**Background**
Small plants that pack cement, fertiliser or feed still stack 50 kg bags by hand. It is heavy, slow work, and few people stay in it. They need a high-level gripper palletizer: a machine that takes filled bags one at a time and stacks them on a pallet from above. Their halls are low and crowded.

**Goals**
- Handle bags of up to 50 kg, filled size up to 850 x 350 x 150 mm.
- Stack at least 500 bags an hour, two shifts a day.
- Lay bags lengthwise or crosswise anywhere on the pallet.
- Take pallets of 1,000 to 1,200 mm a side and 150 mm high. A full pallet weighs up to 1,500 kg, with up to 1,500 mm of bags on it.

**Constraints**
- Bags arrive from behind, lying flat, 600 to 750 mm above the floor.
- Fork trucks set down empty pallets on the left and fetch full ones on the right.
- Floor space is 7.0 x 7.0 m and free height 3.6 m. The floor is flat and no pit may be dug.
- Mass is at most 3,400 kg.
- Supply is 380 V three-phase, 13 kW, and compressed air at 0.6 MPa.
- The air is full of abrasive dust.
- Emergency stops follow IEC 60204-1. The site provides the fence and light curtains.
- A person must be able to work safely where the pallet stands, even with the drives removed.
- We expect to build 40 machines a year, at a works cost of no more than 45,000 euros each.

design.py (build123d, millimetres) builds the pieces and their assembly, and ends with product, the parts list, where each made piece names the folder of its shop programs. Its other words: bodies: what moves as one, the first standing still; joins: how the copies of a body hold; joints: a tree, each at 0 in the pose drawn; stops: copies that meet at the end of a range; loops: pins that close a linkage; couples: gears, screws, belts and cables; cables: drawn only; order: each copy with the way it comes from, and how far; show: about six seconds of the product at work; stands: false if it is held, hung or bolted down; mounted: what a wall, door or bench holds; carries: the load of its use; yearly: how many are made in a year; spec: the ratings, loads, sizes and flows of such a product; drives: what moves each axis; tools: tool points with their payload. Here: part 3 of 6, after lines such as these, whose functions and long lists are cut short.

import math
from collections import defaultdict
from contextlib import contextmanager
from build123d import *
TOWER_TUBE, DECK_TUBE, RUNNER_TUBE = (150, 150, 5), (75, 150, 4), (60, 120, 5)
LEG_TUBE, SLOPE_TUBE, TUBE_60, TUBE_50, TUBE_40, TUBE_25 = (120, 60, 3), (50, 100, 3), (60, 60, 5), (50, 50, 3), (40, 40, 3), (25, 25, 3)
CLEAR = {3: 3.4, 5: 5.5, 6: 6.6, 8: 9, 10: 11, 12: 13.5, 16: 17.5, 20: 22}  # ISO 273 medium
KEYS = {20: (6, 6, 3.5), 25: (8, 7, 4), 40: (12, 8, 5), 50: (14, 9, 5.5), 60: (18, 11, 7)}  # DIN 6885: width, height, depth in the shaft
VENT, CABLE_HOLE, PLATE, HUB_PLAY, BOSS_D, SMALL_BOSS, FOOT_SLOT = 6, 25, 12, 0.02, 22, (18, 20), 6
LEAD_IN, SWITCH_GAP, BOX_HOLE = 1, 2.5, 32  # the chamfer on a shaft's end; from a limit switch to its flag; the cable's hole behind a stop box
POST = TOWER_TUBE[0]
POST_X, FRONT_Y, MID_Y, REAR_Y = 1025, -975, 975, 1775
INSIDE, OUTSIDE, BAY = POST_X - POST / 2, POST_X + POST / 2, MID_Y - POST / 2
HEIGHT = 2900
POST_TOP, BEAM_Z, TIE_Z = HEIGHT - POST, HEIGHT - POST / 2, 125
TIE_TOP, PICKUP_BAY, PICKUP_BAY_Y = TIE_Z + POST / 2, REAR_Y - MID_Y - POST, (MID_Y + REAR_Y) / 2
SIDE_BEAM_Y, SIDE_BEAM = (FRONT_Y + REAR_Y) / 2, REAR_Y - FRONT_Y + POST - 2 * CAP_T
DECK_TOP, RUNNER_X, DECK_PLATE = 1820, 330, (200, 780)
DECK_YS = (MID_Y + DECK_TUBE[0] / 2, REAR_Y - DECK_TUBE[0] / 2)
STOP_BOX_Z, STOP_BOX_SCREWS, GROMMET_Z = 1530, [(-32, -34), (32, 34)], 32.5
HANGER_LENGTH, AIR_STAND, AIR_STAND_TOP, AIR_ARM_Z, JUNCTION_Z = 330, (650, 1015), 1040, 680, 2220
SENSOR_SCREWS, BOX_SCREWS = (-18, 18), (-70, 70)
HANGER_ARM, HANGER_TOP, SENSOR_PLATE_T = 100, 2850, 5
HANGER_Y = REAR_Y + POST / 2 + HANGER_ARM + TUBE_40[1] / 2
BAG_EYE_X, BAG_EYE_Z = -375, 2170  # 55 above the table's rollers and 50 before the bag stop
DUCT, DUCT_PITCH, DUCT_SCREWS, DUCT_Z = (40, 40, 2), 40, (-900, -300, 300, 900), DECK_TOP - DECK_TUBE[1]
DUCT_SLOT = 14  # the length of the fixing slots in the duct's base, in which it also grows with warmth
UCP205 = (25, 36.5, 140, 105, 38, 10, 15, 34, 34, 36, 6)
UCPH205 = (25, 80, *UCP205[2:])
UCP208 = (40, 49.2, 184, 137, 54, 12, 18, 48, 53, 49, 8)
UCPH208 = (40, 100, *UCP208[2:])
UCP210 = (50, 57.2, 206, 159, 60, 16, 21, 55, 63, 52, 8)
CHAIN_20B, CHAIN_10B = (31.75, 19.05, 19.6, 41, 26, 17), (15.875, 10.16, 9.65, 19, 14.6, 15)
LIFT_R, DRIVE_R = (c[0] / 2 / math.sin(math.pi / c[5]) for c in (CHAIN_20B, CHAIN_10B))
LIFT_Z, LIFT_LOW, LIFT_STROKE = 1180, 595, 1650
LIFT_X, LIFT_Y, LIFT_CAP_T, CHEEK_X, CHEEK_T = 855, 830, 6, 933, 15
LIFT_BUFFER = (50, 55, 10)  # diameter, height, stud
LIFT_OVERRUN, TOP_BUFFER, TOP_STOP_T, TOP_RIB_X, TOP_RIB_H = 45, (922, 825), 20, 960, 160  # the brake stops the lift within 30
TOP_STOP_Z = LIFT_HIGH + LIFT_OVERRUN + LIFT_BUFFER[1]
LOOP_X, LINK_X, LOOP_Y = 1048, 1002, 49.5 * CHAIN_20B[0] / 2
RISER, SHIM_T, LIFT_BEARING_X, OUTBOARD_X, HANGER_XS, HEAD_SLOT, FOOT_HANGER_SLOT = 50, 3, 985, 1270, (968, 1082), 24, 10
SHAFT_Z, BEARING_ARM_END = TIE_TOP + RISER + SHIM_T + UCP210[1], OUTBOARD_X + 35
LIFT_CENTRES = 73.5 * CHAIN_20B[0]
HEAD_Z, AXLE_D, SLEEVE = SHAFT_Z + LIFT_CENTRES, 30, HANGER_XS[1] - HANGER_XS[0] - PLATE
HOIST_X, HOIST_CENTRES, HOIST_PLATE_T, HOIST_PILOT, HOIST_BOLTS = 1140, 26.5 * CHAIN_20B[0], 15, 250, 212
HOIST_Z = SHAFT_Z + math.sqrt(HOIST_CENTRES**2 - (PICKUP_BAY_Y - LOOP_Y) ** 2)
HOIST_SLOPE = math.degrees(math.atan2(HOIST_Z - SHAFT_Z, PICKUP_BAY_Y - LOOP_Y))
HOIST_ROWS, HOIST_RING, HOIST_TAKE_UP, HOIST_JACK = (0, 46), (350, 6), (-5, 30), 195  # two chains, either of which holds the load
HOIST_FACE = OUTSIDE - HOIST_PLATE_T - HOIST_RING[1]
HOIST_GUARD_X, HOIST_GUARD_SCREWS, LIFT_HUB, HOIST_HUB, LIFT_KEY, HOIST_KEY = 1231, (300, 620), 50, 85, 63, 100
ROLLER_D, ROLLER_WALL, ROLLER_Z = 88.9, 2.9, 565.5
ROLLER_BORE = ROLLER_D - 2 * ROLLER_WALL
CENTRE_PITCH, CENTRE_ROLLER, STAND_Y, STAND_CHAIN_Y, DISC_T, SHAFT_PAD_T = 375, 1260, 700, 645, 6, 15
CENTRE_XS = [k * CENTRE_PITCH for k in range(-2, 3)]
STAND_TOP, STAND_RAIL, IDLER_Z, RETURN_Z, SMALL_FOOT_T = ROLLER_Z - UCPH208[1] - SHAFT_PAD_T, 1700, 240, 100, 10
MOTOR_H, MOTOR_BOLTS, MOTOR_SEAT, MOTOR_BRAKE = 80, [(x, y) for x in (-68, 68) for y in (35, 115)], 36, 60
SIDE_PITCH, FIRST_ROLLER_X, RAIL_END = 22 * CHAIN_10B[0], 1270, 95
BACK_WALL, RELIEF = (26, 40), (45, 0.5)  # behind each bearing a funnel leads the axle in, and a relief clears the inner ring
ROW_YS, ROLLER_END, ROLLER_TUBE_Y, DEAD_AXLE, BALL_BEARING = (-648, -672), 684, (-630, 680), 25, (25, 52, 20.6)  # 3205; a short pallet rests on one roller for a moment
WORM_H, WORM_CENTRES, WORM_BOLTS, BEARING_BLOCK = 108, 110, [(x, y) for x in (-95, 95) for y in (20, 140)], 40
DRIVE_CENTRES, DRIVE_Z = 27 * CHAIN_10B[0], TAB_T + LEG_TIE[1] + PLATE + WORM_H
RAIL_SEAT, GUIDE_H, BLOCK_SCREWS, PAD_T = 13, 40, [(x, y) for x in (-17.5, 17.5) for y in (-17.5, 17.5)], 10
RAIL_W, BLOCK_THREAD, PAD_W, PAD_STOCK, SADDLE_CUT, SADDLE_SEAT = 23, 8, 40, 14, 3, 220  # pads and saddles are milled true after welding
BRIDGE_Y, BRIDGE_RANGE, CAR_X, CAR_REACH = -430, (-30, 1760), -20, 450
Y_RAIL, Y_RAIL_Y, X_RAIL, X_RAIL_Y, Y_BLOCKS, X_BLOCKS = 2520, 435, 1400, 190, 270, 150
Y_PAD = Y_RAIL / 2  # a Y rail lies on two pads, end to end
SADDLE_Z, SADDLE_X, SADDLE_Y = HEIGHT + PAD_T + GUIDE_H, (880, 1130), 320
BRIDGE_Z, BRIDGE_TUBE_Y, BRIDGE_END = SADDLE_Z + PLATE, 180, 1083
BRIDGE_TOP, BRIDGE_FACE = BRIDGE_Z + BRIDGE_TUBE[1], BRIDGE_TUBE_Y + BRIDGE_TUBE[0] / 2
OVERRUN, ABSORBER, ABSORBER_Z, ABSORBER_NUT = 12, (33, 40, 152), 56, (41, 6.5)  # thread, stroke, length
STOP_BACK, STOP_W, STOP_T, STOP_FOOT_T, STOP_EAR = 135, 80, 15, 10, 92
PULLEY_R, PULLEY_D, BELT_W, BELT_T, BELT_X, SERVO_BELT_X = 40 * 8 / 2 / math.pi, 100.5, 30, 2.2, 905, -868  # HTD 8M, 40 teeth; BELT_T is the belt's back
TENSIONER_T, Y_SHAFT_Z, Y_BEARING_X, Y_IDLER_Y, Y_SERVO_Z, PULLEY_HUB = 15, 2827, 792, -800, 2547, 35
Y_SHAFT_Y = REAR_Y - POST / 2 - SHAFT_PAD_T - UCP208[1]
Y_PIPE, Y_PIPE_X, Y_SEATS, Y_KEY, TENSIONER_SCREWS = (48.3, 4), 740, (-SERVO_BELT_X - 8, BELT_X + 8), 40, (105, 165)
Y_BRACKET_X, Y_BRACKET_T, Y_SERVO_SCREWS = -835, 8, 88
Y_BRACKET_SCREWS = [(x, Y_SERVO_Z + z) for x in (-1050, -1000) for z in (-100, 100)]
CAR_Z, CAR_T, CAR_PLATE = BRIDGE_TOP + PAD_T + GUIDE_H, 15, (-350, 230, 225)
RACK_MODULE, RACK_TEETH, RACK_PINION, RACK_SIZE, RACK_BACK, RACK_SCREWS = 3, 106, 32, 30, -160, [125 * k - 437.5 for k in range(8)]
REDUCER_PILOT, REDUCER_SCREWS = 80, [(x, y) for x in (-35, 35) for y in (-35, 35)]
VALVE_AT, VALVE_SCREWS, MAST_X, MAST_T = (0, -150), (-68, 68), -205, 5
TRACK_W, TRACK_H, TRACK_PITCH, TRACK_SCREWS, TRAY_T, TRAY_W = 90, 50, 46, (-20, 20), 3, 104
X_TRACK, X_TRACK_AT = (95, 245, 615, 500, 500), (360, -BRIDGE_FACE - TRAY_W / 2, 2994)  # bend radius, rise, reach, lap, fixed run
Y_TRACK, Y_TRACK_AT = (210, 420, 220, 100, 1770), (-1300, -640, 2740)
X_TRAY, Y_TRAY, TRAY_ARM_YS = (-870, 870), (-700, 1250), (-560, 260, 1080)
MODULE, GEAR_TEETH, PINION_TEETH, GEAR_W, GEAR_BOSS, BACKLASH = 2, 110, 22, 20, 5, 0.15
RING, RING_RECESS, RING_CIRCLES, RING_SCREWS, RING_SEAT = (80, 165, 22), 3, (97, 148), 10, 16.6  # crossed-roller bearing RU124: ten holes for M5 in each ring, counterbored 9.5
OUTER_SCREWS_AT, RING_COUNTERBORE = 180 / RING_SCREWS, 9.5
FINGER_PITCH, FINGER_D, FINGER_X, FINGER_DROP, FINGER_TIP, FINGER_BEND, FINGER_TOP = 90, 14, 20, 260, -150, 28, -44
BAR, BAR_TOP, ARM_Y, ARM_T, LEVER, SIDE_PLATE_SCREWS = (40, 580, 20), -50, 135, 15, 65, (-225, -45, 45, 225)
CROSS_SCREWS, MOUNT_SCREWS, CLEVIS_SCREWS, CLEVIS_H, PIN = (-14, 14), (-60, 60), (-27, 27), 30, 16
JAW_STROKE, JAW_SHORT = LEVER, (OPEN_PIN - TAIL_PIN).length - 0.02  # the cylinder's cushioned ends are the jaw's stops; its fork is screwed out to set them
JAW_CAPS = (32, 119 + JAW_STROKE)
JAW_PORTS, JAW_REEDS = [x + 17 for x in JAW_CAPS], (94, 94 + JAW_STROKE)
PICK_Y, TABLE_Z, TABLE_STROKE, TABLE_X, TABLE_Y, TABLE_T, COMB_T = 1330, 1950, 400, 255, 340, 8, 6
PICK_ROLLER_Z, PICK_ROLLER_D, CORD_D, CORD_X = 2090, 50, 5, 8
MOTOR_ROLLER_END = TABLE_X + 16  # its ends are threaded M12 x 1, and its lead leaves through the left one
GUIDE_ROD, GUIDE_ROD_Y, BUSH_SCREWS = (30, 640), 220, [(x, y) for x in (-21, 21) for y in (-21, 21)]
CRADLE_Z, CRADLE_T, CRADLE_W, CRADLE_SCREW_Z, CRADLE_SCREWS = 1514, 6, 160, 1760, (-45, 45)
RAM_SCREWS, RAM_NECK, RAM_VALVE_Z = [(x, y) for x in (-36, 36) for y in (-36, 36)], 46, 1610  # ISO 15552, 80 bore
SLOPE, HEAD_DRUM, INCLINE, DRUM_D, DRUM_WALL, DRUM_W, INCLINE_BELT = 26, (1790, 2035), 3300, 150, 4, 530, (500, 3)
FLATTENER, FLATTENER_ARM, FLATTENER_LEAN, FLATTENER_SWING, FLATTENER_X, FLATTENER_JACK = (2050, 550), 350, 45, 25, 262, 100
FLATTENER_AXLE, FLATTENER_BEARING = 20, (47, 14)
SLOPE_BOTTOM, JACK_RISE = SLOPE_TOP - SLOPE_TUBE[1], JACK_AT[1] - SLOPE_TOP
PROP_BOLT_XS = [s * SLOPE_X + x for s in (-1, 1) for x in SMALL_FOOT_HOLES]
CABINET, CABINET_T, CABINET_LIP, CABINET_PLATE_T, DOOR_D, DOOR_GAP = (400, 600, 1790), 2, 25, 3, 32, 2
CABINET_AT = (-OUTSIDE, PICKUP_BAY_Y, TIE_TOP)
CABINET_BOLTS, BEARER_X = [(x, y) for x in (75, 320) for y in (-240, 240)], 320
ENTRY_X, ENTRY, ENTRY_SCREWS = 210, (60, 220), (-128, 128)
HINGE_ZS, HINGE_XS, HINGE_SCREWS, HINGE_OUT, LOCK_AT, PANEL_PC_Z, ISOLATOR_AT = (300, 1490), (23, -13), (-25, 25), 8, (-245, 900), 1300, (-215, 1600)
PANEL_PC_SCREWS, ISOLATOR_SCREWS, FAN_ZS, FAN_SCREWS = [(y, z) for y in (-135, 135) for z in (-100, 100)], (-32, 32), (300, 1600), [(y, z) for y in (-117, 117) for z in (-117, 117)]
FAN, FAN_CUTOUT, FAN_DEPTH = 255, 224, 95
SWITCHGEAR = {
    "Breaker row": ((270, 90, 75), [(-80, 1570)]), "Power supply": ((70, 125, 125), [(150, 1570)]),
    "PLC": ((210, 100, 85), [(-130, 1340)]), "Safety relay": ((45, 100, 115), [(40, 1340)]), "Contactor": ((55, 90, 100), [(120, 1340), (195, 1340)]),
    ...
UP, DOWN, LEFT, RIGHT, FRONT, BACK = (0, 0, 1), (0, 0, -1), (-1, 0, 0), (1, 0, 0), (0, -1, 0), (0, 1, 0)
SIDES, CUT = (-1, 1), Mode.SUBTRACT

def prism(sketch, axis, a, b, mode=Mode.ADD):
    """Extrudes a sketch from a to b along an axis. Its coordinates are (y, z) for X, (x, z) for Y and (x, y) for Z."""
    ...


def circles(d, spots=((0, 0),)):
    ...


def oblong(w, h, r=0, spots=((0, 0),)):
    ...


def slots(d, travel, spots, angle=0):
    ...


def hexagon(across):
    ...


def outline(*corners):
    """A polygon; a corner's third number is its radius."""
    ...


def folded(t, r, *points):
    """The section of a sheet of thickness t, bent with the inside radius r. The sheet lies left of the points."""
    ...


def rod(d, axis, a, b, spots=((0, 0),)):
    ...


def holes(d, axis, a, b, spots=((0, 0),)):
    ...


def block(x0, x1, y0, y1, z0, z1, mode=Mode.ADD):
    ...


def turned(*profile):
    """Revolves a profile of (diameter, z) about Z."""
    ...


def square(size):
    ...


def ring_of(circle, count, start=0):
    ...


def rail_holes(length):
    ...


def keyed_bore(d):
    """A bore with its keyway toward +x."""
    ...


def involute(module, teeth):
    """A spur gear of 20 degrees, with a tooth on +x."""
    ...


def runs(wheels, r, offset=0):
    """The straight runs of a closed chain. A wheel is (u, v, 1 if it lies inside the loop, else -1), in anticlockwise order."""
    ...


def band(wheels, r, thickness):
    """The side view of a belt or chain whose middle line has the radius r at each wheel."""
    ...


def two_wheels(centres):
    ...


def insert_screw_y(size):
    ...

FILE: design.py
def roller_chain(chain, r, wheels, waisted=False, bare_run=None):
    """A closed chain in the XY plane. The rollers are drawn on the straight runs only."""
    pitch, roller, inner, outer, height, _ = chain
    pins, waists = [], []
    for run, (a, b) in enumerate(runs(wheels, r)):
        way, count = (b - a).normalized(), int((b - a).length / pitch)
        spots = [p for p in (a + way * (k * pitch) for k in range(count + 1)) if all((p - Vector(*w[:2])).length > r + 0.3 * pitch + roller / 2 + 1 for w in wheels)]
        pins += [(p.X, p.Y) for p in spots if run != bare_run]
        waists += [(q.X, q.Y) for p in spots[:-1] for s in SIDES for q in [p + way * (pitch / 2) + Vector(-way.Y, way.X) * (s * (height / 2 + 0.28 * pitch))]]
    with BuildSketch(mode=Mode.PRIVATE) as plates:
        add(band(wheels, r, height))
        if waisted:
            add(circles(0.8 * pitch, waists), mode=CUT)
    with BuildPart() as part:
        for s in SIDES:
            prism(plates.sketch, "Z", s * inner / 2, s * outer / 2)
        rod(roller, "Z", -inner / 2, inner / 2, pins)
    return part.part


def make_lift_chain():
    """The chain is drawn standing still, so the run that its clamps travel with is drawn unbroken and without rollers."""
    return roller_chain(CHAIN_20B, LIFT_R, two_wheels(LIFT_CENTRES), True, 1)


def make_link_chain():
    return roller_chain(CHAIN_20B, LIFT_R, two_wheels(2 * LOOP_Y), True)


def make_hoist_chain():
    return roller_chain(CHAIN_20B, LIFT_R, two_wheels(HOIST_CENTRES), True)


def make_roller_chain():
    return roller_chain(CHAIN_10B, DRIVE_R, two_wheels(SIDE_PITCH))


def make_drive_chain():
    return roller_chain(CHAIN_10B, DRIVE_R, two_wheels(DRIVE_CENTRES))


def make_zigzag_chain():
    """It dips between the rollers, where the lift's crossbars sink."""
    top = [w for x in CENTRE_XS[::-1] for w in ((x, ROLLER_Z, 1), (x - CENTRE_PITCH / 2, IDLER_Z, -1))][:-1]
    return roller_chain(CHAIN_10B, DRIVE_R, [(CENTRE_XS[0], RETURN_Z, 1), (CENTRE_XS[-1], RETURN_Z, 1), *top])


def toothed_row(chain, z=0):
    """One row of a sprocket about Z, with the shoulders that the chain's plates lie on."""
    pitch, roller, inner, outer, height, teeth = chain
    r = pitch / 2 / math.sin(math.pi / teeth)
    with BuildSketch(mode=Mode.PRIVATE) as sketch:
        Circle(r + 0.28 * pitch)
        with PolarLocations(r + roller / 2, teeth):
            Ellipse(roller, 0.38 * pitch, mode=CUT)
    prism(sketch.sketch, "Z", z - 0.46 * inner, z + 0.46 * inner)
    rod(2 * r - height - 0.04, "Z", z - outer / 2, z + outer / 2)


def keyed_hub(d, bore, z0, z1, screw, screw_z):
    """A hub with its keyway toward +X and a set screw from +Y."""
    rod(d, "Z", z0, z1)
    prism(keyed_bore(bore), "Z", z0, z1, CUT)
    holes(screw, "Y", 0, d / 2, [(0, screw_z)])


def make_lift_sprocket(bore, hub, rows=(0,)):
    with BuildPart() as part:
        for z in rows:
            toothed_row(CHAIN_20B, z)
        keyed_hub(96, bore, -CHAIN_20B[3] / 2, hub, 10, 76 if rows[1:] else 36)
    return part.part


def make_drive_sprocket():
    with BuildPart() as part:
        toothed_row(CHAIN_10B)
        keyed_hub(48, 25, -CHAIN_10B[3] / 2, 30, 8, 20)
    return part.part


def make_roller_sprocket():
    with BuildPart() as part:
        toothed_row(CHAIN_10B)
        holes(UCPH208[0] + 0.1, "Z", -20, 20)
    return part.part


def make_sprocket_head():
    """Two rows, a plug for the tube and a seat for a 3205 bearing."""
    with BuildPart() as part:
        rod(58, "Z", -ROLLER_END, ROLLER_TUBE_Y[0] - 4)
        for y in ROW_YS:
            toothed_row(CHAIN_10B, y)
        rod(88, "Z", ROLLER_TUBE_Y[0] - 4, ROLLER_TUBE_Y[0])
        rod(ROLLER_BORE - 0.2, "Z", ROLLER_TUBE_Y[0], ROLLER_TUBE_Y[0] + 12)
        holes(RELIEF[0], "Z", -ROLLER_END, 0)
        wall = BALL_BEARING[2] + RELIEF[1] - ROLLER_END
        turned((BACK_WALL[0], wall), (RELIEF[0], wall), (RELIEF[0], wall + 10), (BACK_WALL[0], wall + 1))
        holes(BALL_BEARING[1] - 0.02, "Z", -ROLLER_END, BALL_BEARING[2] - ROLLER_END)
    return part.part


def race(d, z):
    """The bore of an idler, with the groove that its balls run in."""
    holes(d + 0.4, "Z", -200, 200)
    holes(d + 8.1, "Z", z - 4.05, z + 4.05)


def make_sleeve(d, bore, z0, z1, z=0):
    """The inner ring of an idler, with its balls as a rib."""
    with BuildPart() as part:
        turned((bore, z0), (d, z0), (d, z - 4), (d + 8, z - 4), (d + 8, z + 4), (d, z + 4), (d, z1), (bore, z1))
    return part.part


def make_lift_idler(*rows):
    with BuildPart() as part:
        rod(100, "Z", 3 - SLEEVE / 2, SLEEVE / 2 - 3)
        for x in rows:
            toothed_row(CHAIN_20B, x - POST_X)
        race(44, 0)
    return part.part


def make_chain_idler():
    with BuildPart() as part:
        toothed_row(CHAIN_10B)
        race(22, 0)
    return part.part


def pulley_rim():
    """The teeth are left out, as on the belts."""
    w = BELT_W / 2 + 1
    turned((0, -w - 2), (110, -w - 2), (110, -w), (PULLEY_D - 0.04, -w), (PULLEY_D - 0.04, w), (110, w), (110, w + 2), (0, w + 2))


def make_pulley(bore):
    with BuildPart() as part:
        pulley_rim()
        keyed_hub(70, bore, -BELT_W / 2 - 3, PULLEY_HUB, 8, 27)
    return part.part


def make_idler_pulley():
    with BuildPart() as part:
        pulley_rim()
        race(28, 0)
    return part.part


def flat_belt(centres, d, width, t):
    with BuildPart() as part:
        prism(band(two_wheels(centres), (d + t) / 2, t), "Z", -width / 2, width / 2)
    return part.part


def make_bridge_belt():
    return flat_belt(Y_SHAFT_Y - Y_IDLER_Y, PULLEY_D, BELT_W, BELT_T)


def make_servo_belt():
    return flat_belt(math.hypot(Y_SHAFT_Z - Y_SERVO_Z, 20), PULLEY_D, BELT_W, BELT_T)


def make_incline_belt():
    return flat_belt(INCLINE, DRUM_D + 0.04, *INCLINE_BELT)


def make_round_belt():
    r = (PICK_ROLLER_D - CORD_D) / 2 - 1
    with BuildPart() as part:
        with BuildSketch(Plane.YZ), Locations((r, 0)):
            Circle(CORD_D / 2)
        sweep(path=slots(2 * r, FINGER_PITCH, [(FINGER_PITCH / 2, 0)]).wire())
    return part.part


def make_coupling():
    with BuildPart() as part:
        keyed_hub(48, 25, -45, 45, 8, -25)
        holes(8, "Y", 0, 24, [(0, 25)])
    return part.part


def rail_section(play=0):
    x, h = RAIL_W / 2 + play, 22 + play
    half = [(x, -play), (x, 9 + play), (x - 3, 12 + play), (x - 3, 14 - play), (x, 17 - play), (x, h)]
    return outline(*half, *[(-u, z) for u, z in half[::-1]])


def make_profile_rail(length):
    with BuildPart() as part:
        prism(rail_section(), "X", -length / 2, length / 2)
        holes(7, "Z", 0, RAIL_SEAT, rail_holes(length))
        holes(11, "Z", RAIL_SEAT, 22, rail_holes(length))
    return part.part


def make_guide_block():
    with BuildPart() as part:
        block(-29, 29, -24, 24, 5.5, GUIDE_H)
        block(-42, 42, -23, 23, 6, GUIDE_H - 1.5)
        prism(rail_section(0.05), "X", -42, 42, CUT)
        holes(6, "Z", GUIDE_H - BLOCK_THREAD, GUIDE_H, BLOCK_SCREWS)
    return part.part


def make_rack():
    p, m, lean = math.pi * RACK_MODULE, RACK_MODULE, math.tan(math.radians(20))
    line, half = RACK_SIZE - m, (p / 2 - BACKLASH) / 2
    teeth = [((k + 0.5 - RACK_TEETH / 2) * p + s * (half - rise * lean), line + rise) for k in range(RACK_TEETH) for s, rise in ((-1, -1.25 * m), (-1, m), (1, m), (1, -1.25 * m))]
    end = RACK_TEETH * p / 2
    with BuildPart() as part:
        prism(outline((end, teeth[0][1]), (end, 0), (-end, 0), (-end, teeth[0][1]), *teeth), "Z", 0, RACK_SIZE)
        holes(CLEAR[8], "Z", 0, RACK_SIZE, [(x, 11) for x in RACK_SCREWS])
        holes(14, "Z", 21, RACK_SIZE, [(x, 11) for x in RACK_SCREWS])
    return part.part


def make_rack_pinion():
    with BuildPart() as part:
        prism(involute(RACK_MODULE, RACK_PINION), "Z", 0, 28)
        keyed_hub(44, 20, -16, 28, 8, -8)
    return part.part


def output_shaft(d, length, inside, key):
    """A gearmotor's output along +Z, with its key toward +X and its bearing as a collar."""
    w, h, depth = KEYS[d]
    with BuildPart() as part:
        turned((0, length), (d - 2, length), (d, length - 1), (d, 0), (d + 8, 0), (d + 8, -12), (d + 22, -12), (d + 22, -26), (d + 8, -26), (d + 8, -inside), (0, -inside))
        prism(slots(w, key - w, [(0, length - key / 2 - 4)], 90), "X", d / 2 - depth, d / 2 - depth + h)
    return part.part


def output_seat(d, inside, axis, way):
    holes(d + 8.4, axis, -8 * way, way * (inside + 0.5))
    holes(d + 22.1, axis, way * 11.95, way * 26.05)


def finned(d, axis, a, b, spot=(0, 0)):
    with BuildSketch(mode=Mode.PRIVATE) as sketch, Locations(spot):
        Circle(d / 2 - 9)
        with PolarLocations(d / 2 - 6, 20):
            Rectangle(12, 4)
    prism(sketch.sketch, axis, a, b)


def make_gearmotor(brake=0):
    """Inline helical gearmotor on feet; its output points to -Y. brake: how much longer that makes its cowl."""
    with BuildPart() as part:
        prism(oblong(166, 130, 8, [(0, 75)]), "Z", -MOTOR_H, 15 - MOTOR_H)
        prism(outline((-50, 15 - MOTOR_H), (50, 15 - MOTOR_H), (50, 62, 35), (-50, 62, 35)), "Y", 1, 150)
        rod(150, "Y", 150, 170)
        finned(150, "Y", 170, 350)
        rod(150, "Y", 350, 430 + brake)
        block(-45, 45, 195, 290, 60, 118)
        output_seat(25, 90, "Y", 1)
        holes(CLEAR[10], "Z", -MOTOR_H, 15 - MOTOR_H, MOTOR_BOLTS)
    return part.part


def make_worm_gearmotor(side):
    """Its output points to -Y, and its motor along X, toward the tower."""
    worm, x = (80, WORM_CENTRES), lambda *values: [-side * v for v in values]
    with BuildPart() as part:
        prism(oblong(240, 160, 8, [(0, 80)]), "Z", -WORM_H, 15 - WORM_H)
        prism(oblong(240, 270, 30, [(0, 142 - WORM_H)]), "Y", 35, 125)
        rod(150, "Y", 1, 159)
        rod(110, "X", *x(120, 180), [worm])
        rod(200, "X", *x(180, 205), [worm])
        finned(170, "X", *x(205, 440), worm)
        rod(170, "X", *x(440, 530), [worm])
        block(*x(240, 340), 32, 128, WORM_CENTRES + 60, WORM_CENTRES + 130)
        output_seat(25, 90, "Y", 1)
        holes(CLEAR[10], "Z", -WORM_H, 15 - WORM_H, WORM_BOLTS)
    return part.part


def make_gearmotor_output():
    return output_shaft(25, 50, 90, 40)


def make_hoist_gearmotor():
    """Bevel-helical gearmotor on a flange; its output points to +X and its brake motor hangs down."""
    motor = (-175, 0)
    with BuildPart() as part:
        rod(HOIST_RING[0], "X", -20, 0)
        rod(HOIST_PILOT, "X", 0, 5)
        rod(200, "X", -60, -20)
        prism(outline((-140, -200, 20), (140, -200, 20), (140, 150, 90), (-140, 150, 90)), "X", -290, -60)
        rod(230, "Z", -225, -200, [motor])
        finned(230, "Z", -480, -225, motor)
        rod(225, "Z", -640, -480, [motor])
        block(-345, -275, -65, 65, -400, -270)
        output_seat(60, 200, "X", -1)
        holes(16, "X", -20, 0, square(HOIST_BOLTS))
    return part.part


def make_hoist_output():
    return output_shaft(60, HOIST_X + HOIST_HUB - HOIST_FACE, 200, HOIST_KEY)


def make_bridge_servo():
    """Inline planetary reducer and 130 mm servo; its output points to -X."""
    with BuildPart() as part:
        rod(60, "X", -6, 0)
        prism(oblong(112, 112, 10), "X", 0, 22)
        rod(108, "X", 22, 72)
        prism(oblong(130, 130, 16), "X", 72, 195)
        rod(96, "X", 195, 222)
        rod(28, "Z", 60, 110, [(115, 0), (165, 0)])
        output_seat(25, 60, "X", 1)
        holes(8, "X", 0, 18, square(Y_SERVO_SCREWS))
    return part.part


def make_bridge_servo_output():
    return output_shaft(25, Y_BRACKET_X - SERVO_BELT_X + PULLEY_HUB, 60, 46)


def make_angle_servo(length):
    """Right-angle planetary reducer and 80 mm servo; its output points down and its motor to +Y."""
    with BuildPart() as part:
        rod(REDUCER_PILOT, "Z", -5, 0)
        prism(oblong(90, 90, 8), "Z", 0, 112)
        rod(76, "Y", 45, 62, [(0, 68)])
        prism(oblong(80, 80, 10, [(0, 68)]), "Y", 62, 62 + length)
        rod(62, "Y", 62 + length, 92 + length, [(0, 68)])
        rod(22, "Z", 105, 128, [(0, 10 + length), (0, 45 + length)])
        output_seat(20, 60, "Z", 1)
        holes(6, "Z", 0, 14, REDUCER_SCREWS)
    return part.part


def make_angle_servo_output():
    return output_shaft(20, 68, 60, 44)

def make_swivel_outer_ring():
    _, d, h = RING
    with BuildPart() as part:
        turned((123, 0), (d, 0), (d, h), (123, h), (123, h / 2 + 5.3), (133.6, h / 2), (123, h / 2 - 5.3))
        holes(CLEAR[5], "Z", 0, h, ring_of(RING_CIRCLES[1], RING_SCREWS, OUTER_SCREWS_AT))
        holes(RING_COUNTERBORE, "Z", 0, h - RING_SEAT, ring_of(RING_CIRCLES[1], RING_SCREWS, OUTER_SCREWS_AT))
    return part.part


def make_swivel_inner_ring():
    """Its crossed rollers are drawn as a ridge."""
    d, _, h = RING
    with BuildPart() as part:
        turned((d, 0), (122, 0), (122, h / 2 - 5.7), (133.4, h / 2), (122, h / 2 + 5.7), (122, h), (d, h))
        holes(CLEAR[5], "Z", 0, h, ring_of(RING_CIRCLES[0], RING_SCREWS))
        holes(RING_COUNTERBORE, "Z", RING_SEAT, h, ring_of(RING_CIRCLES[0], RING_SCREWS))
    return part.part


def make_jaw_cylinder():
    """ISO 15552, 63 bore, with a rear eye at the origin, G3/8 flow valves toward -Y and two reed switches."""
    rear, front = JAW_CAPS
    with BuildPart() as part:
        prism(outline((-15, -15, 14), (rear, -24), (rear, 24), (-15, 15, 14)), "Y", -ARM_T / 2, ARM_T / 2)
        prism(oblong(70, 70, 12), "X", rear + 34, front)
        for a in JAW_CAPS:
            prism(oblong(75, 75, 6), "X", a, a + 34)
        rod(45, "X", front + 34, front + 54)
        rod(16, "Y", -48, -37, [(x, -15) for x in JAW_PORTS])
        for x in JAW_REEDS:
            block(x - 14, x + 14, -4, 4, -39, -34)
        holes(PIN, "Y", -20, 20)
        holes(63, "X", 72, 112 + JAW_STROKE)
        holes(20.1, "X", 112, front + 54)
    return part.part


def make_jaw_piston():
    """Piston, M16 x 1.5 rod and fork; the fork's pin is at the origin."""
    with BuildPart() as part:
        rod(62.9, "X", 72 - JAW_SHORT, 112 - JAW_SHORT)
        rod(20, "X", 112 - JAW_SHORT, -72)
        prism(hexagon(24), "X", -72, -64)
        prism(outline((-64, -16), (18, -16, 14), (18, 16, 14), (-64, 16)), "Y", -16, 16)
        block(-34, 20, -8, 8, -16, 16, CUT)
        holes(PIN, "Y", -20, 20)
    return part.part


def make_clevis_foot():
    with BuildPart() as part:
        prism(oblong(74, 38, 4), "X", -CLEVIS_H, 10 - CLEVIS_H)
        for s in SIDES:
            prism(outline((10 - CLEVIS_H, -17), (16, -17, 15), (16, 17, 15), (10 - CLEVIS_H, 17)), "Y", s * 8, s * 16)
        holes(PIN, "Y", -20, 20)
        holes(CLEAR[8], "X", -CLEVIS_H, 10 - CLEVIS_H, [(y, 0) for y in CLEVIS_SCREWS])
    return part.part


def make_shoulder_screw():
    with BuildPart() as part:
        turned((0, -48), (12, -48), (12, -32), (PIN - 0.05, -32), (PIN - 0.05, 0), (24, 0), (24, 10), (0, 10))
        prism(hexagon(8), "Z", 4, 10, CUT)
    return part.part


def make_table_cylinder():
    """ISO 15552, 80 bore; its front face is at the origin."""
    end = -128 - TABLE_STROKE
    with BuildPart() as part:
        prism(oblong(88, 88, 14), "Z", end + 38, -38)
        for z in (end, -38):
            prism(oblong(95, 95, 7), "Z", z, z + 38)
        rod(45, "Z", 0, 30)
        rod(18, "X", 47, 62, [(0, -19), (0, end + 19)])
        holes(80, "Z", end + 42, -42)
        holes(25.1, "Z", -42, 30)
        holes(10, "Z", -18, 0, RAM_SCREWS)
    return part.part


def make_table_piston():
    low = -86 - TABLE_STROKE
    with BuildPart() as part:
        turned((0, low), (79.9, low), (79.9, low + 44), (25, low + 44), (25, RAM_NECK), (20, RAM_NECK), (20, RAM_NECK + 38), (0, RAM_NECK + 38))
    return part.part


def make_guide_bushing():
    with BuildPart() as part:
        turned((GUIDE_ROD[0] + 0.06, -113), (45, -113), (45, 0), (74, 0), (74, 10), (GUIDE_ROD[0] + 0.06, 10))
        holes(CLEAR[6], "Z", 0, 10, BUSH_SCREWS)
    return part.part


def make_guide_rod():
    with BuildPart() as part:
        rod(GUIDE_ROD[0], "Z", -GUIDE_ROD[1], 0)
        holes(12, "Z", -28, 0)
    return part.part


def make_pickup_shell():
    """A roller with two grooves for round belts at its middle, where no tine reaches."""
    end, d = TABLE_X - 6, PICK_ROLLER_D
    floor, w = d - 2 * CORD_D - 2.04, CORD_D / 2 + 0.5
    grooves = [p for x in (-CORD_X, CORD_X) for p in ((d, x - w), (floor, x - w), (floor, x + w), (d, x + w))]
    with BuildPart() as part:
        turned((14.2, -end), (d, -end), *grooves, (d, end), (14.2, end), (14.2, end - 10), (35, end - 10), (35, 10 - end), (14.2, 10 - end))
    return part.part


def make_pickup_axle():
    end = TABLE_X - 16.1
    with BuildPart() as part:
        rod(14, "Z", -TABLE_X, TABLE_X)
        for s in SIDES:
            rod(34.8, "Z", s * end, s * (end - 12))
            holes(8, "Z", s * TABLE_X, s * (TABLE_X - 18))
    return part.part


def make_motor_roller_axle():
    """Motor and gear stand on it, inside the shell."""
    end = TABLE_X - 16.1
    with BuildPart() as part:
        rod(12, "Z", -MOTOR_ROLLER_END, MOTOR_ROLLER_END)
        rod(14, "Z", -TABLE_X, TABLE_X)
        for s in SIDES:
            rod(34.8, "Z", s * end, s * (end - 120))
            rod(20, "Z", s * TABLE_X, s * (TABLE_X - 5))
        holes(7, "Z", -MOTOR_ROLLER_END, -end)
    return part.part


def make_flattener_roller():
    end, bore, seat = INCLINE_BELT[0] / 2, DRUM_D - 2 * DRUM_WALL, FLATTENER_BEARING[0]
    half = [(DRUM_D, end), (FLATTENER_AXLE + 0.2, end), (FLATTENER_AXLE + 0.2, end - 3), (seat, end - 3), (seat, end - 17), (seat + 8, end - 17), (seat + 8, end - 6), (bore, end - 6)]
    with BuildPart() as part:
        turned(*half, *[(d, -z) for d, z in half[::-1]])
    return part.part


def make_flattener_axle():
    end = INCLINE_BELT[0] / 2 - 3.1
    with BuildPart() as part:
        rod(FLATTENER_AXLE, "Z", -FLATTENER_X, FLATTENER_X)
        for s in SIDES:
            rod(FLATTENER_BEARING[0] - 0.2, "Z", s * end, s * (end - FLATTENER_BEARING[1]))
            holes(12, "Z", s * FLATTENER_X, s * (FLATTENER_X - 24))
    return part.part


def make_shock_absorber():
    """Its head's face lies on z = 0."""
    d, stroke, length = ABSORBER
    with BuildPart() as part:
        turned((0, 0), (23, 0), (25, -1), (25, -12), (10, -12), (10, -12 - stroke), (d, -12 - stroke), (d, -length), (0, -length))
    return part.part


def make_buffer(size):
    d, h, stud = size
    with BuildPart() as part:
        turned((0, -11), (stud, -11), (stud, 0), (d, 0), (d, h - 4), (d - 8, h), (0, h))
    return part.part


def make_limit_switch():
    """Inductive, M12 x 1; it looks along +Z."""
    with BuildPart() as part:
        turned((0, -62), (8, -62), (8, -50), (12, -50), (12, 0), (0, 0))
    return part.part


def make_photocell():
    """Its back lies on z = 0."""
    with BuildPart() as part:
        prism(oblong(52, 26, 3), "Z", 0, 6)
        prism(oblong(24, 40, 4, [(0, -7)]), "Z", 0, 30)
        rod(16, "Z", 30, 32, [(0, -5)])
        holes(CLEAR[3], "Z", 0, 6, [(x, 0) for x in SENSOR_SCREWS])
    return part.part


def make_stop_box():
    with BuildPart() as part:
        prism(oblong(88, 94, 8), "Z", 0, 55)
        prism(oblong(50, 56, 4), "Z", 3, 52, CUT)
        holes(22, "Z", 52, 55)
        holes(CABLE_HOLE, "Z", 0, 3)
        holes(CLEAR[5], "Z", 0, 6, STOP_BOX_SCREWS)
        holes(10, "Z", 6, 55, STOP_BOX_SCREWS)
    return part.part


def make_stop_button():
    with BuildPart() as part:
        turned((0, 20), (30, 20), (30, 52), (22, 52), (22, 55), (29, 55), (29, 66), (40, 68), (40, 75), (28, 80), (0, 81))
    return part.part


def make_clamp_lever():
    with BuildPart() as part:
        turned((0, -14), (10, -14), (10, 0), (26, 0), (26, 20), (34, 24), (34, 46), (0, 46))
        prism(outline((0, -17), (70, -30, 20), (150, -12, 10), (150, 12, 10), (70, 30, 20), (0, 17)), "Z", 28, 46)
    return part.part


def make_track_loop(track):
    """The moving part of a cable chain, its bend toward +X. It slides over the fixed run instead of rolling off it."""
    r, rise, reach, lap, _ = track
    h, w = TRACK_H / 2, TRACK_W / 2
    middle = [(-lap, 0), (r, 0), (r, min(rise, 2 * r)), *([(90 - reach, rise)] if rise > 2 * r else []), (-reach, rise)]
    outer = [(-lap, -h), (r + h, -h), (r + h, min(rise, 2 * r) + h - 3 * (rise > 2 * r)), *([(90 - reach, rise + h)] if rise > 2 * r else []), (-reach, rise + h)]
    with BuildLine(mode=Mode.PRIVATE) as line:
        FilletPolyline(*middle, radius=r - 2)
    path = line.wire()
    links = [(path @ u, path % u) for u in ((k + 0.5) * TRACK_PITCH / path.length for k in range(int(path.length / TRACK_PITCH)))]
    bars = [Location(p + Vector(-t.Y, t.X) * (s * (h - 4.5)), math.degrees(math.atan2(t.Y, t.X))) for p, t in links[:-1] for s in SIDES if s > 0 or p.Y > 1.5 * TRACK_H]
    with BuildSketch(mode=Mode.PRIVATE) as cheek:
        add(folded(TRACK_H, r - 2 - h, *outer))
        add(circles(12, [(p.X, p.Y) for p, _ in links]), mode=CUT)
    with BuildPart() as part:
        for s in SIDES:
            prism(cheek.sketch, "Y", s * (w - 5), s * w)
        prism(oblong(24, 3, 0, bars), "Y", 1 - w, w - 1)
        block(-reach, 40 - reach, 1 - w, w - 1, rise - h, rise - h + 4)
        holes(CLEAR[5], "Z", rise - h, rise - h + 4, [(20 - reach, y) for y in TRACK_SCREWS])
    return part.part


def make_track_run(track):
    length, w, low, high = track[4], TRACK_W / 2 - 5.5, -TRACK_H / 2 - 1, TRACK_H / 2 - 7
    links = [-(k + 0.5) * TRACK_PITCH for k in range(int(length / TRACK_PITCH))]
    with BuildPart() as part:
        for s in SIDES:
            block(-length - 40, 0, s * (w - 5), s * w, low, high)
        prism(oblong(24, 3, 0, [(x, z) for x in links for z in (low + 1.5, high - 1.5)]), "Y", 5 - w, w - 5)
        block(-length - 40, -length, -w, w, low, low + 4)
        holes(CLEAR[5], "Z", low, low + 4, [(-length - 20, y) for y in TRACK_SCREWS])
    return part.part


def make_valve_terminal():
    with BuildPart() as part:
        prism(oblong(156, 60, 4), "Z", 0, 10)
        block(-56, 56, -30, 30, 10, 45)
        prism(oblong(22, 70, 3, [(x, 0) for x in (-42, -16)]), "Z", 45, 100)
        block(2, 56, -30, 30, 45, 62)
        rod(14, "Z", 62, 105, [(44, 0)])
        holes(CLEAR[6], "Z", 0, 10, [(x, 0) for x in VALVE_SCREWS])
    return part.part


def make_table_valve():
    """Its back lies on z = 0."""
    with BuildPart() as part:
        prism(oblong(112, 60, 4), "Z", 0, 6)
        block(-32, 32, -30, 30, 6, 70)
        block(-22, 22, -22, 22, 70, 130)
        prism(circles(96, [(0, 168)]), "X", -24, 24)
        holes(CLEAR[6], "Z", 0, 6, [(x, 0) for x in CRADLE_SCREWS])
    return part.part


def make_air_unit():
    """Filter, regulator and dump valve on a bracket; its back lies on z = 0."""
    with BuildPart() as part:
        prism(oblong(40, 164, 4), "Z", 0, 6)
        block(-120, 20, -10, 50, 6, 66)
        rod(48, "Y", -110, 85, [(-50, 36)])
        rod(42, "Y", -60, -10, [(-98, 36)])
        holes(CLEAR[5], "Z", 0, 6, [(0, y) for y in BOX_SCREWS])
    return part.part


def make_junction_box():
    with BuildPart() as part:
        prism(oblong(130, 180, 8), "Z", 0, 70)
        holes(CLEAR[5], "Z", 0, 6, [(0, y) for y in BOX_SCREWS])
        holes(11, "Z", 6, 70, [(0, y) for y in BOX_SCREWS])
    return part.part


def make_switchgear(name):
    """A unit with two lugs, a terminal row above and below and a raised front; its back lies on z = 0."""
    w, h, d = SWITCHGEAR[name][0]
    ways = max(int(w // 18), 1)
    with BuildPart() as part:
        prism(oblong(24, h + 36, 3), "Z", 0, 6)
        prism(oblong(w, h, 2), "Z", 0, d - 12)
        prism(oblong(w - 4, 0.55 * h, 2), "Z", d - 12, d)
        holes(7, "Z", d - 18, d - 12, [((k - (ways - 1) / 2) * 17, s * 0.39 * h) for k in range(ways) for s in SIDES])
        holes(CLEAR[5], "Z", 0, 6, [(0, s * (h / 2 + 9)) for s in SIDES])
    return part.part


def make_cable_entry():
    """Its rubber inserts, which grip each cable and close the opening, are left out."""
    with BuildPart() as part:
        prism(oblong(ENTRY[0] + 20, 2 * ENTRY_SCREWS[1] + 24, 8), "Z", 0, 5)
        prism(oblong(ENTRY[0] - 4, ENTRY[1] - 4, 6), "Z", 0, 5, CUT)
        holes(CLEAR[5], "Z", 0, 5, [(0, y) for y in ENTRY_SCREWS])
    return part.part


def make_wiring_duct():
    """Of the row of slots in its base only those in use are drawn; its snap-on lid is drawn as one with it, with a hole under each screw."""
    (w, h, wall), count = DUCT, int(INSIDE // DUCT_PITCH)
    with BuildPart() as part:
        block(5 - INSIDE, INSIDE - 5, -w / 2, w / 2, -h, 0)
        block(-INSIDE, INSIDE, wall - w / 2, w / 2 - wall, wall - h, -wall, CUT)
        prism(oblong(14, h - 12, 0, [(k * DUCT_PITCH, -h / 2) for k in range(-count, count + 1)]), "Y", -w, w, CUT)
        prism(slots(CLEAR[5], DUCT_SLOT - CLEAR[5], [(x, 0) for x in DUCT_SCREWS]), "Z", -wall, 0, CUT)
        holes(16, "Z", -h, wall - h, [(x, 0) for x in DUCT_SCREWS])
    return part.part


def make_touch_panel():
    with BuildPart() as part:
        prism(oblong(290, 220, 8), "Z", 0, 6)
        prism(oblong(220, 150, 2), "Z", 5, 6, CUT)
        prism(oblong(238, 168, 4), "Z", -40, 0)
        holes(CLEAR[5], "Z", 0, 6, PANEL_PC_SCREWS)
    return part.part


def make_isolator():
    with BuildPart() as part:
        prism(oblong(84, 66, 6), "Z", 0, 6)
        rod(48, "Z", 6, 16)
        prism(oblong(14, 56, 4), "Z", 16, 34)
        prism(oblong(45, 55, 3), "Z", -70, 0)
        holes(CLEAR[5], "Z", 0, 6, [(x, 0) for x in ISOLATOR_SCREWS])
    return part.part


def make_filter_fan():
    with BuildPart() as part:
        prism(oblong(FAN, FAN, 6), "Z", 0, 6)
        prism(oblong(FAN_CUTOUT - 1, FAN_CUTOUT - 1, 8), "Z", -FAN_DEPTH, 0)
        prism(oblong(FAN_CUTOUT - 13, FAN_CUTOUT - 13, 4), "Z", -FAN_DEPTH, 0, CUT)
        prism(oblong(204, 9, 0, [(0, y) for y in range(-96, 97, 12)]), "Z", 0, 6, CUT)
        holes(CLEAR[5], "Z", 0, 6, FAN_SCREWS)
    return part.part


def make_hinge_leaf(moving):
    """Its pin stands on the origin, HINGE_OUT from the cabinet's side."""
    x, way = HINGE_XS[moving], -1 if moving else 1
    knuckles = [(-13.9, 13.9)] if moving else [(-40, -14), (14, 40)]
    with BuildPart() as part:
        block(way * 7, x + way * 9, -HINGE_OUT, 4 - HINGE_OUT, -40, 40)
        for a, b in knuckles:
            rod(13, "Z", a, b)
            block(0, way * 7.5, -HINGE_OUT + 1, -3, a, b)
        holes(6.1, "Z", -14, 14) if moving else rod(6, "Z", -14, 14)
        holes(CLEAR[5], "Y", -HINGE_OUT, 0, [(x, z) for z in HINGE_SCREWS])
    return part.part


def make_lock_case():
    """Screwed to the inside of the door; +Z points into the cabinet."""
    with BuildPart() as part:
        prism(oblong(84, 32, 6), "Z", 0, 6)
        rod(22, "Z", -5, DOOR_D + DOOR_GAP)
        holes(12.2, "Z", -5, DOOR_D + DOOR_GAP)
        holes(5, "Z", 0, 6, [(x, 0) for x in ISOLATOR_SCREWS])
    return part.part


def make_lock_cam():
    back = DOOR_D + DOOR_GAP + 0.1
    with BuildPart() as part:
        rod(12, "Z", -5.1, back)
        rod(19, "Z", -8, -5.1)
        prism(oblong(8, 8), "Z", -14, -8)
        prism(oblong(18, 56, 6, [(0, 18)]), "Z", back, back + 4)
    return part.part


# ---------------------------------------------------------------- where each copy stands, and in which order it goes in

places, bodies, benches = defaultdict(list), defaultdict(list, frame=[]), [[]]
joins, joints, stops, couples, loops, drives, mounted = [], [], [], [], [], [], []
# Screws on moving bodies, on drives and in hubs, and the table's stem, are set with medium thread locker.
TRAVEL, FROM_BELOW = 300, [(0, 0, -800), (0, -1500, 0)]


def at(point, z=UP, x=None):
    """A place whose own Z, and X, point the given ways."""
    return Plane(origin=point, x_dir=x or (BACK if abs(z[0]) > 0.9 else RIGHT), z_dir=z).location


def pointing(place, way=UP):
    return [round(v, 6) for v in (place * Pos(way)).position - place.position]


def copy_of(piece, place, body):
    places[piece].append(place if isinstance(place, Location) else Pos(place))
    bodies[body].append(f"{piece}-{len(places[piece])}")
    return bodies[body][-1]


def step(names, way, travel=TRAVEL):
    """way: where the copies come from, a list of moves from their place outward, or how a chain is laid in."""
    how = {"in_place": way} if isinstance(way, str) else {"path": way} if isinstance(way[0], (list, tuple)) else {"from": way, "travel": travel}
    benches[-1].append({"put": names, **how})


def fit(piece, spots, way=UP, on="frame", to=(), join="weld", travel=TRAVEL):
    """Puts copies in, in one step. to: what all of them are joined to, or a list of that for each."""
    names = [copy_of(piece, spot, on) for spot in spots]
    step(names, way, travel)
    for k, name in enumerate(names):
        joins.extend([name, other, join] for other in (to[k] if to and not isinstance(to[0], str) else to))
    return names


def unit(pieces, spots, way, on, travel=TRAVEL):
    """Puts in the fixed and the moving parts of a bought unit."""
    names = [copy_of(*part) for part in zip(pieces, spots if isinstance(spots, list) else [spots] * len(pieces), on)]
    step(names, way, travel)
    return names


def screws(piece, frame, spots, axis=UP, on="frame", travel=60, path=None):
    """spots: where the heads bear, and axis: the way that they face, both in the frame."""
    return fit(piece, [frame * at(spot, axis) for spot in spots], path or pointing(frame, axis), on, travel=travel)


def level(spots, z):
    return [(x, y, z) for x, y in spots]


def each(names):
    return [[name] for name in names]


@contextmanager
def bench(name, way=UP, travel=TRAVEL):
    """What is fitted inside is built aside, and then goes in as one."""
    benches.append([])
    yield
    steps = benches.pop()
    benches[-1].append({"group": name, "steps": steps})
    step(["@" + name], way, travel)


def hinge(name, on, point, axis, **more):
    joints.append({"name": name, "type": "hinge", "on": on, "moves": name, "at": list(point), "axis": axis, **more})


def slide(name, on, point, axis, **more):
    joints.append({"name": name, "type": "slide", "on": on, "moves": name, "at": list(point), "axis": axis, **more})


def lay(piece, a, b, axis, on="frame"):
    """Lays a chain or belt round the wheels at a and b."""
    return fit(piece, [at(a, axis, tuple(Vector(b) - Vector(a)))], "threaded", on)[0]


def follow(follower, driver, wheels, belt, **more):
    couples.append({"follows": follower, "drive": driver, "between": wheels, "belt": belt, **more})


BEARING_UNITS = {UCP205: ("Pillow block 205", "Insert 205"), UCPH205: ("High pillow block", "High insert"), UCP208: ("Pillow block 208", "Insert 208"),
                 UCPH208: ("High pillow block 208", "High insert 208"), UCP210: ("Pillow block 210", "Insert 210")}
UNIT_BOLTS = {10: "Bolt M10x25", 12: "Bolt M12x30", 16: "Bolt M16x45"}


def seat(point, collar, top=UP):
    """The place of a pillow block, by the way that its locking collar points."""
    return at(point, top, tuple(Vector(collar).cross(Vector(top))))


def lock_insert(size, place, body):
    screws(f"Set screw M{size[10]}x{size[10]}", place, [(0, insert_screw_y(size), size[0] / 2 + size[10])], UP, body, 20)


def slide_on(size, place, body, way=BACK):
    unit(BEARING_UNITS[size], place, pointing(place, way), ("frame", body))
    lock_insert(size, place, body)


def bolt_down(size, place, on="frame", path=None, bolt=None):
    screws(bolt or UNIT_BOLTS[size[5]], place, [(s * size[3] / 2, 0, size[6] - size[1]) for s in SIDES], UP, on, path=path)


def pad_under(size, place, to, piece="Bearing pad"):
    return fit(piece, [place * Pos(0, 0, -size[1])], pointing(place), to=to)


HUB_SCREWS = {"Lift sprocket": (10, 20, 36), "Lock disc": (10, 20, 36), "Hoist sprocket": (10, 20, 76), "Motor sprocket": (10, 20, 76),
              "Drive sprocket": (8, 12, 20), "Pulley": (8, 16, 27), "Servo pulley": (8, 20, 27), "Rack pinion": (8, 12, -8)}  # thread, length, place


def fit_hub(piece, place, bore, way, body):
    name = fit(piece, [place], way, body)[0]
    d, length, z = HUB_SCREWS[piece]
    screws(f"Set screw M{d}x{length}", place, [(0, bore / 2 + length, z)], BACK, body, 30)
    return name


def key_on(piece, shaft, bore, x, hub_way, key, key_x, body):
    """Lays a key into a shaft along X and slides a wheel on from the nearer end."""
    fit(key, [shaft * Pos(key_x, 0, 0)], pointing(shaft), body, travel=30)
    return fit_hub(piece, shaft * at((x, 0, 0), (hub_way, 0, 0), UP), bore, pointing(shaft, (math.copysign(1, x), 0, 0)), body)


def gearmotor(place, body, way=UP, pieces=("Gearmotor", "Gearmotor output"), rated=107):
    """A conveyor's drive: 1,400 rpm through 30:1."""
    pair = unit(pieces, [place, place * at((0, 0, 0), FRONT, UP)], way, ("frame", body))
    hinge(body, "frame", place.position, pointing(place, BACK))
    drives.append({"joint": body, "by": pair, "rated": rated, "peak": 2 * rated, "speed": 280, **({"brake": True} if "Brake gearmotor" in pieces else {})})


def chain_drive(place, body, way, piece="Gearmotor"):
    with bench(f"{body} drive", way, 500):
        gearmotor(place, body, pieces=(piece, f"{piece} output"))
        sprocket = fit_hub("Drive sprocket", place * at((0, -MOTOR_SEAT, 0), BACK, UP), 25, pointing(place, FRONT), body)
    screws("Bolt M10x25", place, level(MOTOR_BOLTS, 15 - MOTOR_H))
    return sprocket


def clinch(spots, sheet, on="frame"):
    """Presses nuts in; each place lies on the sheet and faces away from it."""
    fit("Clinch nut", spots, pointing(spots[0]), on, sheet, "press", 20)


def bosses(spots, to, piece="Small boss"):
    fit(piece, spots, pointing(spots[0]), to=to, travel=80)


earths = {}


def earth_screw(name, place):
    """Clamps an earth wire's ring terminal to bare metal."""
    screws("Button screw M5x8", place, [(0, 0, 0)], travel=30)
    earths[name] = place


def earth_stud(name, inside, sheet, on="frame"):
    """inside: its place on the cabinet's inner face."""
    clinch([inside], sheet, on)
    screws("Button screw M5x12", inside, [(0, 0, -CABINET_T)], DOWN, on, 30)
    screws("Nut M5", inside, [(0, 0, 2)], UP, on, 20)
    earths[name] = inside


def limit_switch(place, wall, on, side=DOWN):
    """place: of its face; wall: how far behind that its lock nut bears, and side: the way that the nut faces."""
    fit("Limit switch", [place], pointing(place, DOWN), on, travel=60)
    screws("Switch nut", place, [(0, 0, -wall)], side, on)


def photocell(place):
    fit("Photocell", [place], pointing(place), travel=60)
    screws("Button screw M3x10", place, [(x, 0, 6) for x in SENSOR_SCREWS], travel=30)


def stop_button(place, on="frame"):
    unit(("Stop box", "Stop button"), place, pointing(place), (on, on))
    screws("Cap screw M5x12", place, level(STOP_BOX_SCREWS, 6), UP, on, 90)


def jack_bolt(lug, reach, on="frame"):
    """reach: from the lug's middle to what the bolt's tip bears on."""
    screws("Nut M12", lug, [(0, -PLATE / 2, 0)], FRONT, on, 20)
    return screws("Bolt M12x80", lug, [(0, reach - 80, 0)], FRONT, on, 90)[0]


def weld_stop(place, ear, on, to):
    """place: of an end stop, which faces its +Y; ear: the side of its foot's ear."""
    foot = fit("Stop foot", [place * Pos(0, 0, STOP_FOOT_T / 2) * Rot(0, 90 - 90 * ear, 0)], UP, on, to)
    fit("End stop", [place], UP, on, foot)


def end_stop(place, ear, on, switch):
    """The switch looks up beside the absorber's head, so that an overrun passes over it."""
    head = place * at((0, STOP_BACK, ABSORBER_Z), BACK)
    absorber = fit("Shock absorber", [head], pointing(head, DOWN), on, travel=ABSORBER[2])[0]
    for s in SIDES:
        screws("Absorber nut", head, [(0, 0, s * STOP_T / 2 - STOP_BACK)], (0, 0, s), on, STOP_BACK if s > 0 else 20)
    if switch:
        z = PAD_T + GUIDE_H - SWITCH_GAP
        limit_switch(place * Pos(ear * STOP_EAR, STOP_BACK, z), z - STOP_FOOT_T, on, UP)
    return absorber


def guideway(rail, length, place, block_xs, fixed, moving):
    """A rail along its place's X, screwed down on its milled pad, and its blocks run on from the -X end."""
    fit(rail, [place], UP, fixed)
    screws("Cap screw M6x20", place, level(rail_holes(length), RAIL_SEAT), UP, fixed)
    for x in sorted(block_xs, reverse=True):
        fit(rail.replace("rail", "block"), [place * Pos(x, 0, 0)], [pointing(place, (-length / 2 - x - 45, 0, 0)), (0, 0, TRAVEL)], moving)


CORNERS = [(s, t) for s in SIDES for t in SIDES]
HAND = {-1: "Left", 1: "Right"}
END = {-1: "front", 1: "rear"}
HALF_TURN = {-1: Rot(0, 0, 180), 1: Rot(0, 0, 0)}
BRIDGE, CARRIAGE = Pos(0, BRIDGE_Y, 0), Pos(CAR_X, BRIDGE_Y, 0)
BRIDGE_ENDS, CAR_ENDS = {t: BRIDGE_RANGE[t > 0] + t * OVERRUN for t in SIDES}, {s: s * (CAR_REACH + OVERRUN) - CAR_X for s in SIDES}
Y_STOPS = {(s, t): (BRIDGE * Pos(s * POST_X, BRIDGE_ENDS[t] + t * (SADDLE_Y + STOP_BACK), HEIGHT) * HALF_TURN[-t], -s * t) for s, t in CORNERS}
X_STOPS = {s: (CARRIAGE * Pos(CAR_ENDS[s] + CAR_PLATE[s > 0] + s * STOP_BACK, BRIDGE_TUBE_Y, BRIDGE_TOP) * Rot(0, 0, 90 * s), -s) for s in SIDES}
Y_BEARINGS = [seat((s * Y_BEARING_X, Y_SHAFT_Y, Y_SHAFT_Z), (-s, 0, 0), FRONT) for s in SIDES]
Y_TRACK_PLACE, X_TRACK_PLACE, TRAY_FLOOR = at(Y_TRACK_AT, UP, FRONT), BRIDGE * Pos(X_TRACK_AT), Pos(0, 0, -TRACK_H / 2 - 1)
HOIST_WAY = tuple(Vector(BACK).rotate(Axis.X, HOIST_SLOPE))
HOIST_GUARD = at((HOIST_GUARD_X, LOOP_Y, SHAFT_Z), RIGHT, HOIST_WAY)
HOIST_LUG = seat((OUTSIDE - HOIST_PLATE_T - JACK_RISE, PICKUP_BAY_Y, HOIST_Z), HOIST_WAY, LEFT) * Pos(0, -HOIST_JACK, 0)
Y_SERVO = Pos(Y_BRACKET_X, Y_SHAFT_Y - 20, Y_SERVO_Z)
INCLINE_FRAME, CABINET_FRAME = Pos(0, *HEAD_DRUM) * Rot(-SLOPE, 0, 0), Pos(CABINET_AT)


def weld_tower():
    """MIG-welded in a jig, then blasted and painted."""
    post, tie, short_tie, beam = {}, {}, {}, {}
    for s in SIDES:
        for y, piece in ((FRONT_Y, "Front post"), (MID_Y, f"{HAND[s]} middle post"), (REAR_Y, f"{HAND[s]} rear post")):
            foot = fit("Foot plate", [(s * POST_X, y, 0)], (s, 0, 0))
            mounted.extend(foot)
            post[s, y] = fit(piece, [(s * POST_X, y, 0)], to=foot)[0]
        tie[s] = fit("Side tie", [(s * POST_X, 0, TIE_Z)], (s, 0, 0), to=[post[s, FRONT_Y], post[s, MID_Y]])
        short_tie[s] = fit("Rear side tie" if s > 0 else "Cabinet tie", [(s * POST_X, PICKUP_BAY_Y, TIE_Z)], (s, 0, 0), to=[post[s, MID_Y], post[s, REAR_Y]])
        beam[s] = fit(f"{HAND[s]} top beam", [(s * POST_X, SIDE_BEAM_Y, BEAM_Z)], to=[post[s, y] for y in (FRONT_Y, MID_Y, REAR_Y)])
        for t in SIDES:
            fit("Beam cap", [Pos(s * POST_X, SIDE_BEAM_Y + t * SIDE_BEAM / 2, BEAM_Z) * HALF_TURN[t]], (0, t, 0), to=beam[s])
    pair = lambda y: [post[s, y] for s in SIDES]
    fit("Cross beam", [(0, FRONT_Y, TIE_Z)], FRONT, to=pair(FRONT_Y))
    middle_tie = fit("Cross beam", [(0, MID_Y, TIE_Z)], to=pair(MID_Y), travel=3000)
    rear_tie = fit("Cross beam", [(0, REAR_Y, TIE_Z)], BACK, to=pair(REAR_Y))
    bearer = fit("Cabinet bearer", [(BEARER_X - OUTSIDE, PICKUP_BAY_Y, TIE_TOP - TUBE_60[1] / 2)], to=middle_tie + rear_tie)
    bosses([CABINET_FRAME * Pos(*spot, 0) for spot in CABINET_BOLTS], 2 * [short_tie[-1]] + 2 * [bearer])
    bosses([at((x, REAR_Y - POST / 2, z), FRONT) for x, z in Y_BRACKET_SCREWS], [post[-1, REAR_Y]])
    deck = fit("Deck beam", [(0, y, DECK_TOP - DECK_TUBE[1] / 2) for y in DECK_YS], to=[pair(MID_Y), pair(REAR_Y)], travel=1400)
    fit("Weld boss", [(x, DECK_YS[1], DECK_TOP) for x in PROP_BOLT_XS], to=deck[1:])
    runners = fit("Deck runner", [Pos(s * RUNNER_X, PICKUP_BAY_Y, DECK_TOP - RUNNER_TUBE[1] / 2) * Rot(0, 90 - 90 * s, 0) for s in SIDES], to=deck)
    fit("Deck plate", [(0, PICK_Y, DECK_TOP)], to=deck)
    fit("Stop frame", [(0, MID_Y, 0)], FRONT, to=deck[:1])
    top = fit("Cross beam", [(0, y, BEAM_Z) for y in (FRONT_Y, REAR_Y)], to=beam[-1] + beam[1])
    hanger_arm = fit("Hanger arm", [(0, REAR_Y + (POST + HANGER_ARM) / 2, BEAM_Z)], BACK, to=top[1:])
    sensor_hanger = fit("Sensor hanger", [(0, HANGER_Y, HANGER_TOP)], BACK, to=hanger_arm)
    fit("Sensor plate", [at((0, HANGER_Y, HANGER_TOP - HANGER_LENGTH), UP, BACK)], DOWN, to=sensor_hanger)
    fit("Bag sensor post", [(BAG_EYE_X, DECK_YS[0], 0)], to=deck[:1])
    for place in Y_BEARINGS:
        pad_under(UCP208, place, top[1:], "Shaft pad")
    for s in SIDES:
        for t in SIDES:
            fit("Y rail pad" if s > 0 else "Y datum pad", [at((s * POST_X, Y_RAIL_Y + t * Y_PAD / 2, HEIGHT), UP, BACK)], to=beam[s])
            weld_stop(*Y_STOPS[s, t], "frame", beam[s])
        fit("Bearing riser", [(s * LIFT_BEARING_X, LOOP_Y, TIE_TOP)], (-s, 0, 0), to=tie[s])
        bosses([at((s * INSIDE, Y_IDLER_Y + y, Y_SHAFT_Z), (-s, 0, 0)) for y in TENSIONER_SCREWS], beam[s])
        bosses([at((s * (RUNNER_X - RUNNER_TUBE[0] / 2), PICK_Y + y, CRADLE_SCREW_Z), (-s, 0, 0)) for y in CRADLE_SCREWS], [runners[s > 0]])
        for x in HANGER_XS:
            fit("Head hanger", [Pos(s * x, t * LOOP_Y, HEAD_Z) * Rot(180, 0, 0) for t in SIDES], (s, 0, 0), to=beam[s])
            fit("Foot hanger", [(s * x, -LOOP_Y, SHAFT_Z)], (s, 0, 0), to=tie[s])
        landing = Pos(0, 0, LIFT_LOW - TUBE_60[1] - LIFT_BUFFER[1] - CHEEK_T / 2)
        fit("Landing plate", [landing * Rot(90 - 90 * t, 90 - 90 * s, 0) for t in SIDES], (-s, 0, 0), to=each([post[s, FRONT_Y], post[s, MID_Y]]))
        top_stop = fit("Top stop", [Pos(0, 0, TOP_STOP_Z + TOP_STOP_T / 2) * Rot(0, 90 - 90 * s, 0)], (-s, 0, 0), to=[post[s, MID_Y]])
        fit("Top stop rib", [(s * (TOP_RIB_X + CHEEK_T / 2), 0, TOP_STOP_Z + TOP_STOP_T)], FRONT, to=top_stop + [post[s, MID_Y]])
    fit("Lock plate", [(-OUTSIDE, LOOP_Y, 0)], LEFT, to=tie[-1])
    arm = fit("Bearing arm", [Pos((OUTSIDE + BEARING_ARM_END) / 2, LOOP_Y, TIE_Z) * Rot(0, 0, 90)], RIGHT, to=tie[1])
    fit("Beam cap", [Pos(BEARING_ARM_END, LOOP_Y, TIE_Z) * Rot(0, 0, -90)], RIGHT, to=arm)
    fit("Bearing riser", [(OUTBOARD_X, LOOP_Y, TIE_TOP)], RIGHT, to=arm)
    stand = fit("Air stand", [(*AIR_STAND, 0)], BACK, to=middle_tie)
    fit("Air stand arm", [(0, AIR_STAND[1], AIR_ARM_Z)], BACK, to=stand + [post[1, MID_Y]])
    plate = fit("Hoist plate", [(OUTSIDE, PICKUP_BAY_Y, HOIST_Z)], RIGHT, to=[post[1, MID_Y], post[1, REAR_Y]])
    fit("Jack lug", [HOIST_LUG], LEFT, to=plate)
    fit("Guard standoff", [HOIST_GUARD * Pos(x, 0, OUTSIDE - HOIST_GUARD_X) for x in HOIST_GUARD_SCREWS], RIGHT, to=[[post[1, MID_Y]], plate])
    arms = fit("Tray arm", [(0, y, 0) for y in TRAY_ARM_YS], LEFT, to=beam[-1])
    track_nuts(Y_TRACK, Y_TRACK_PLACE, fit("Y tray", [Y_TRACK_PLACE * TRAY_FLOOR], to=arms), "frame")


def track_nuts(track, place, tray, on):
    clinch([place * TRAY_FLOOR * at((-track[4] - 20, y, -TRAY_T), DOWN) for y in TRACK_SCREWS], tray, on)
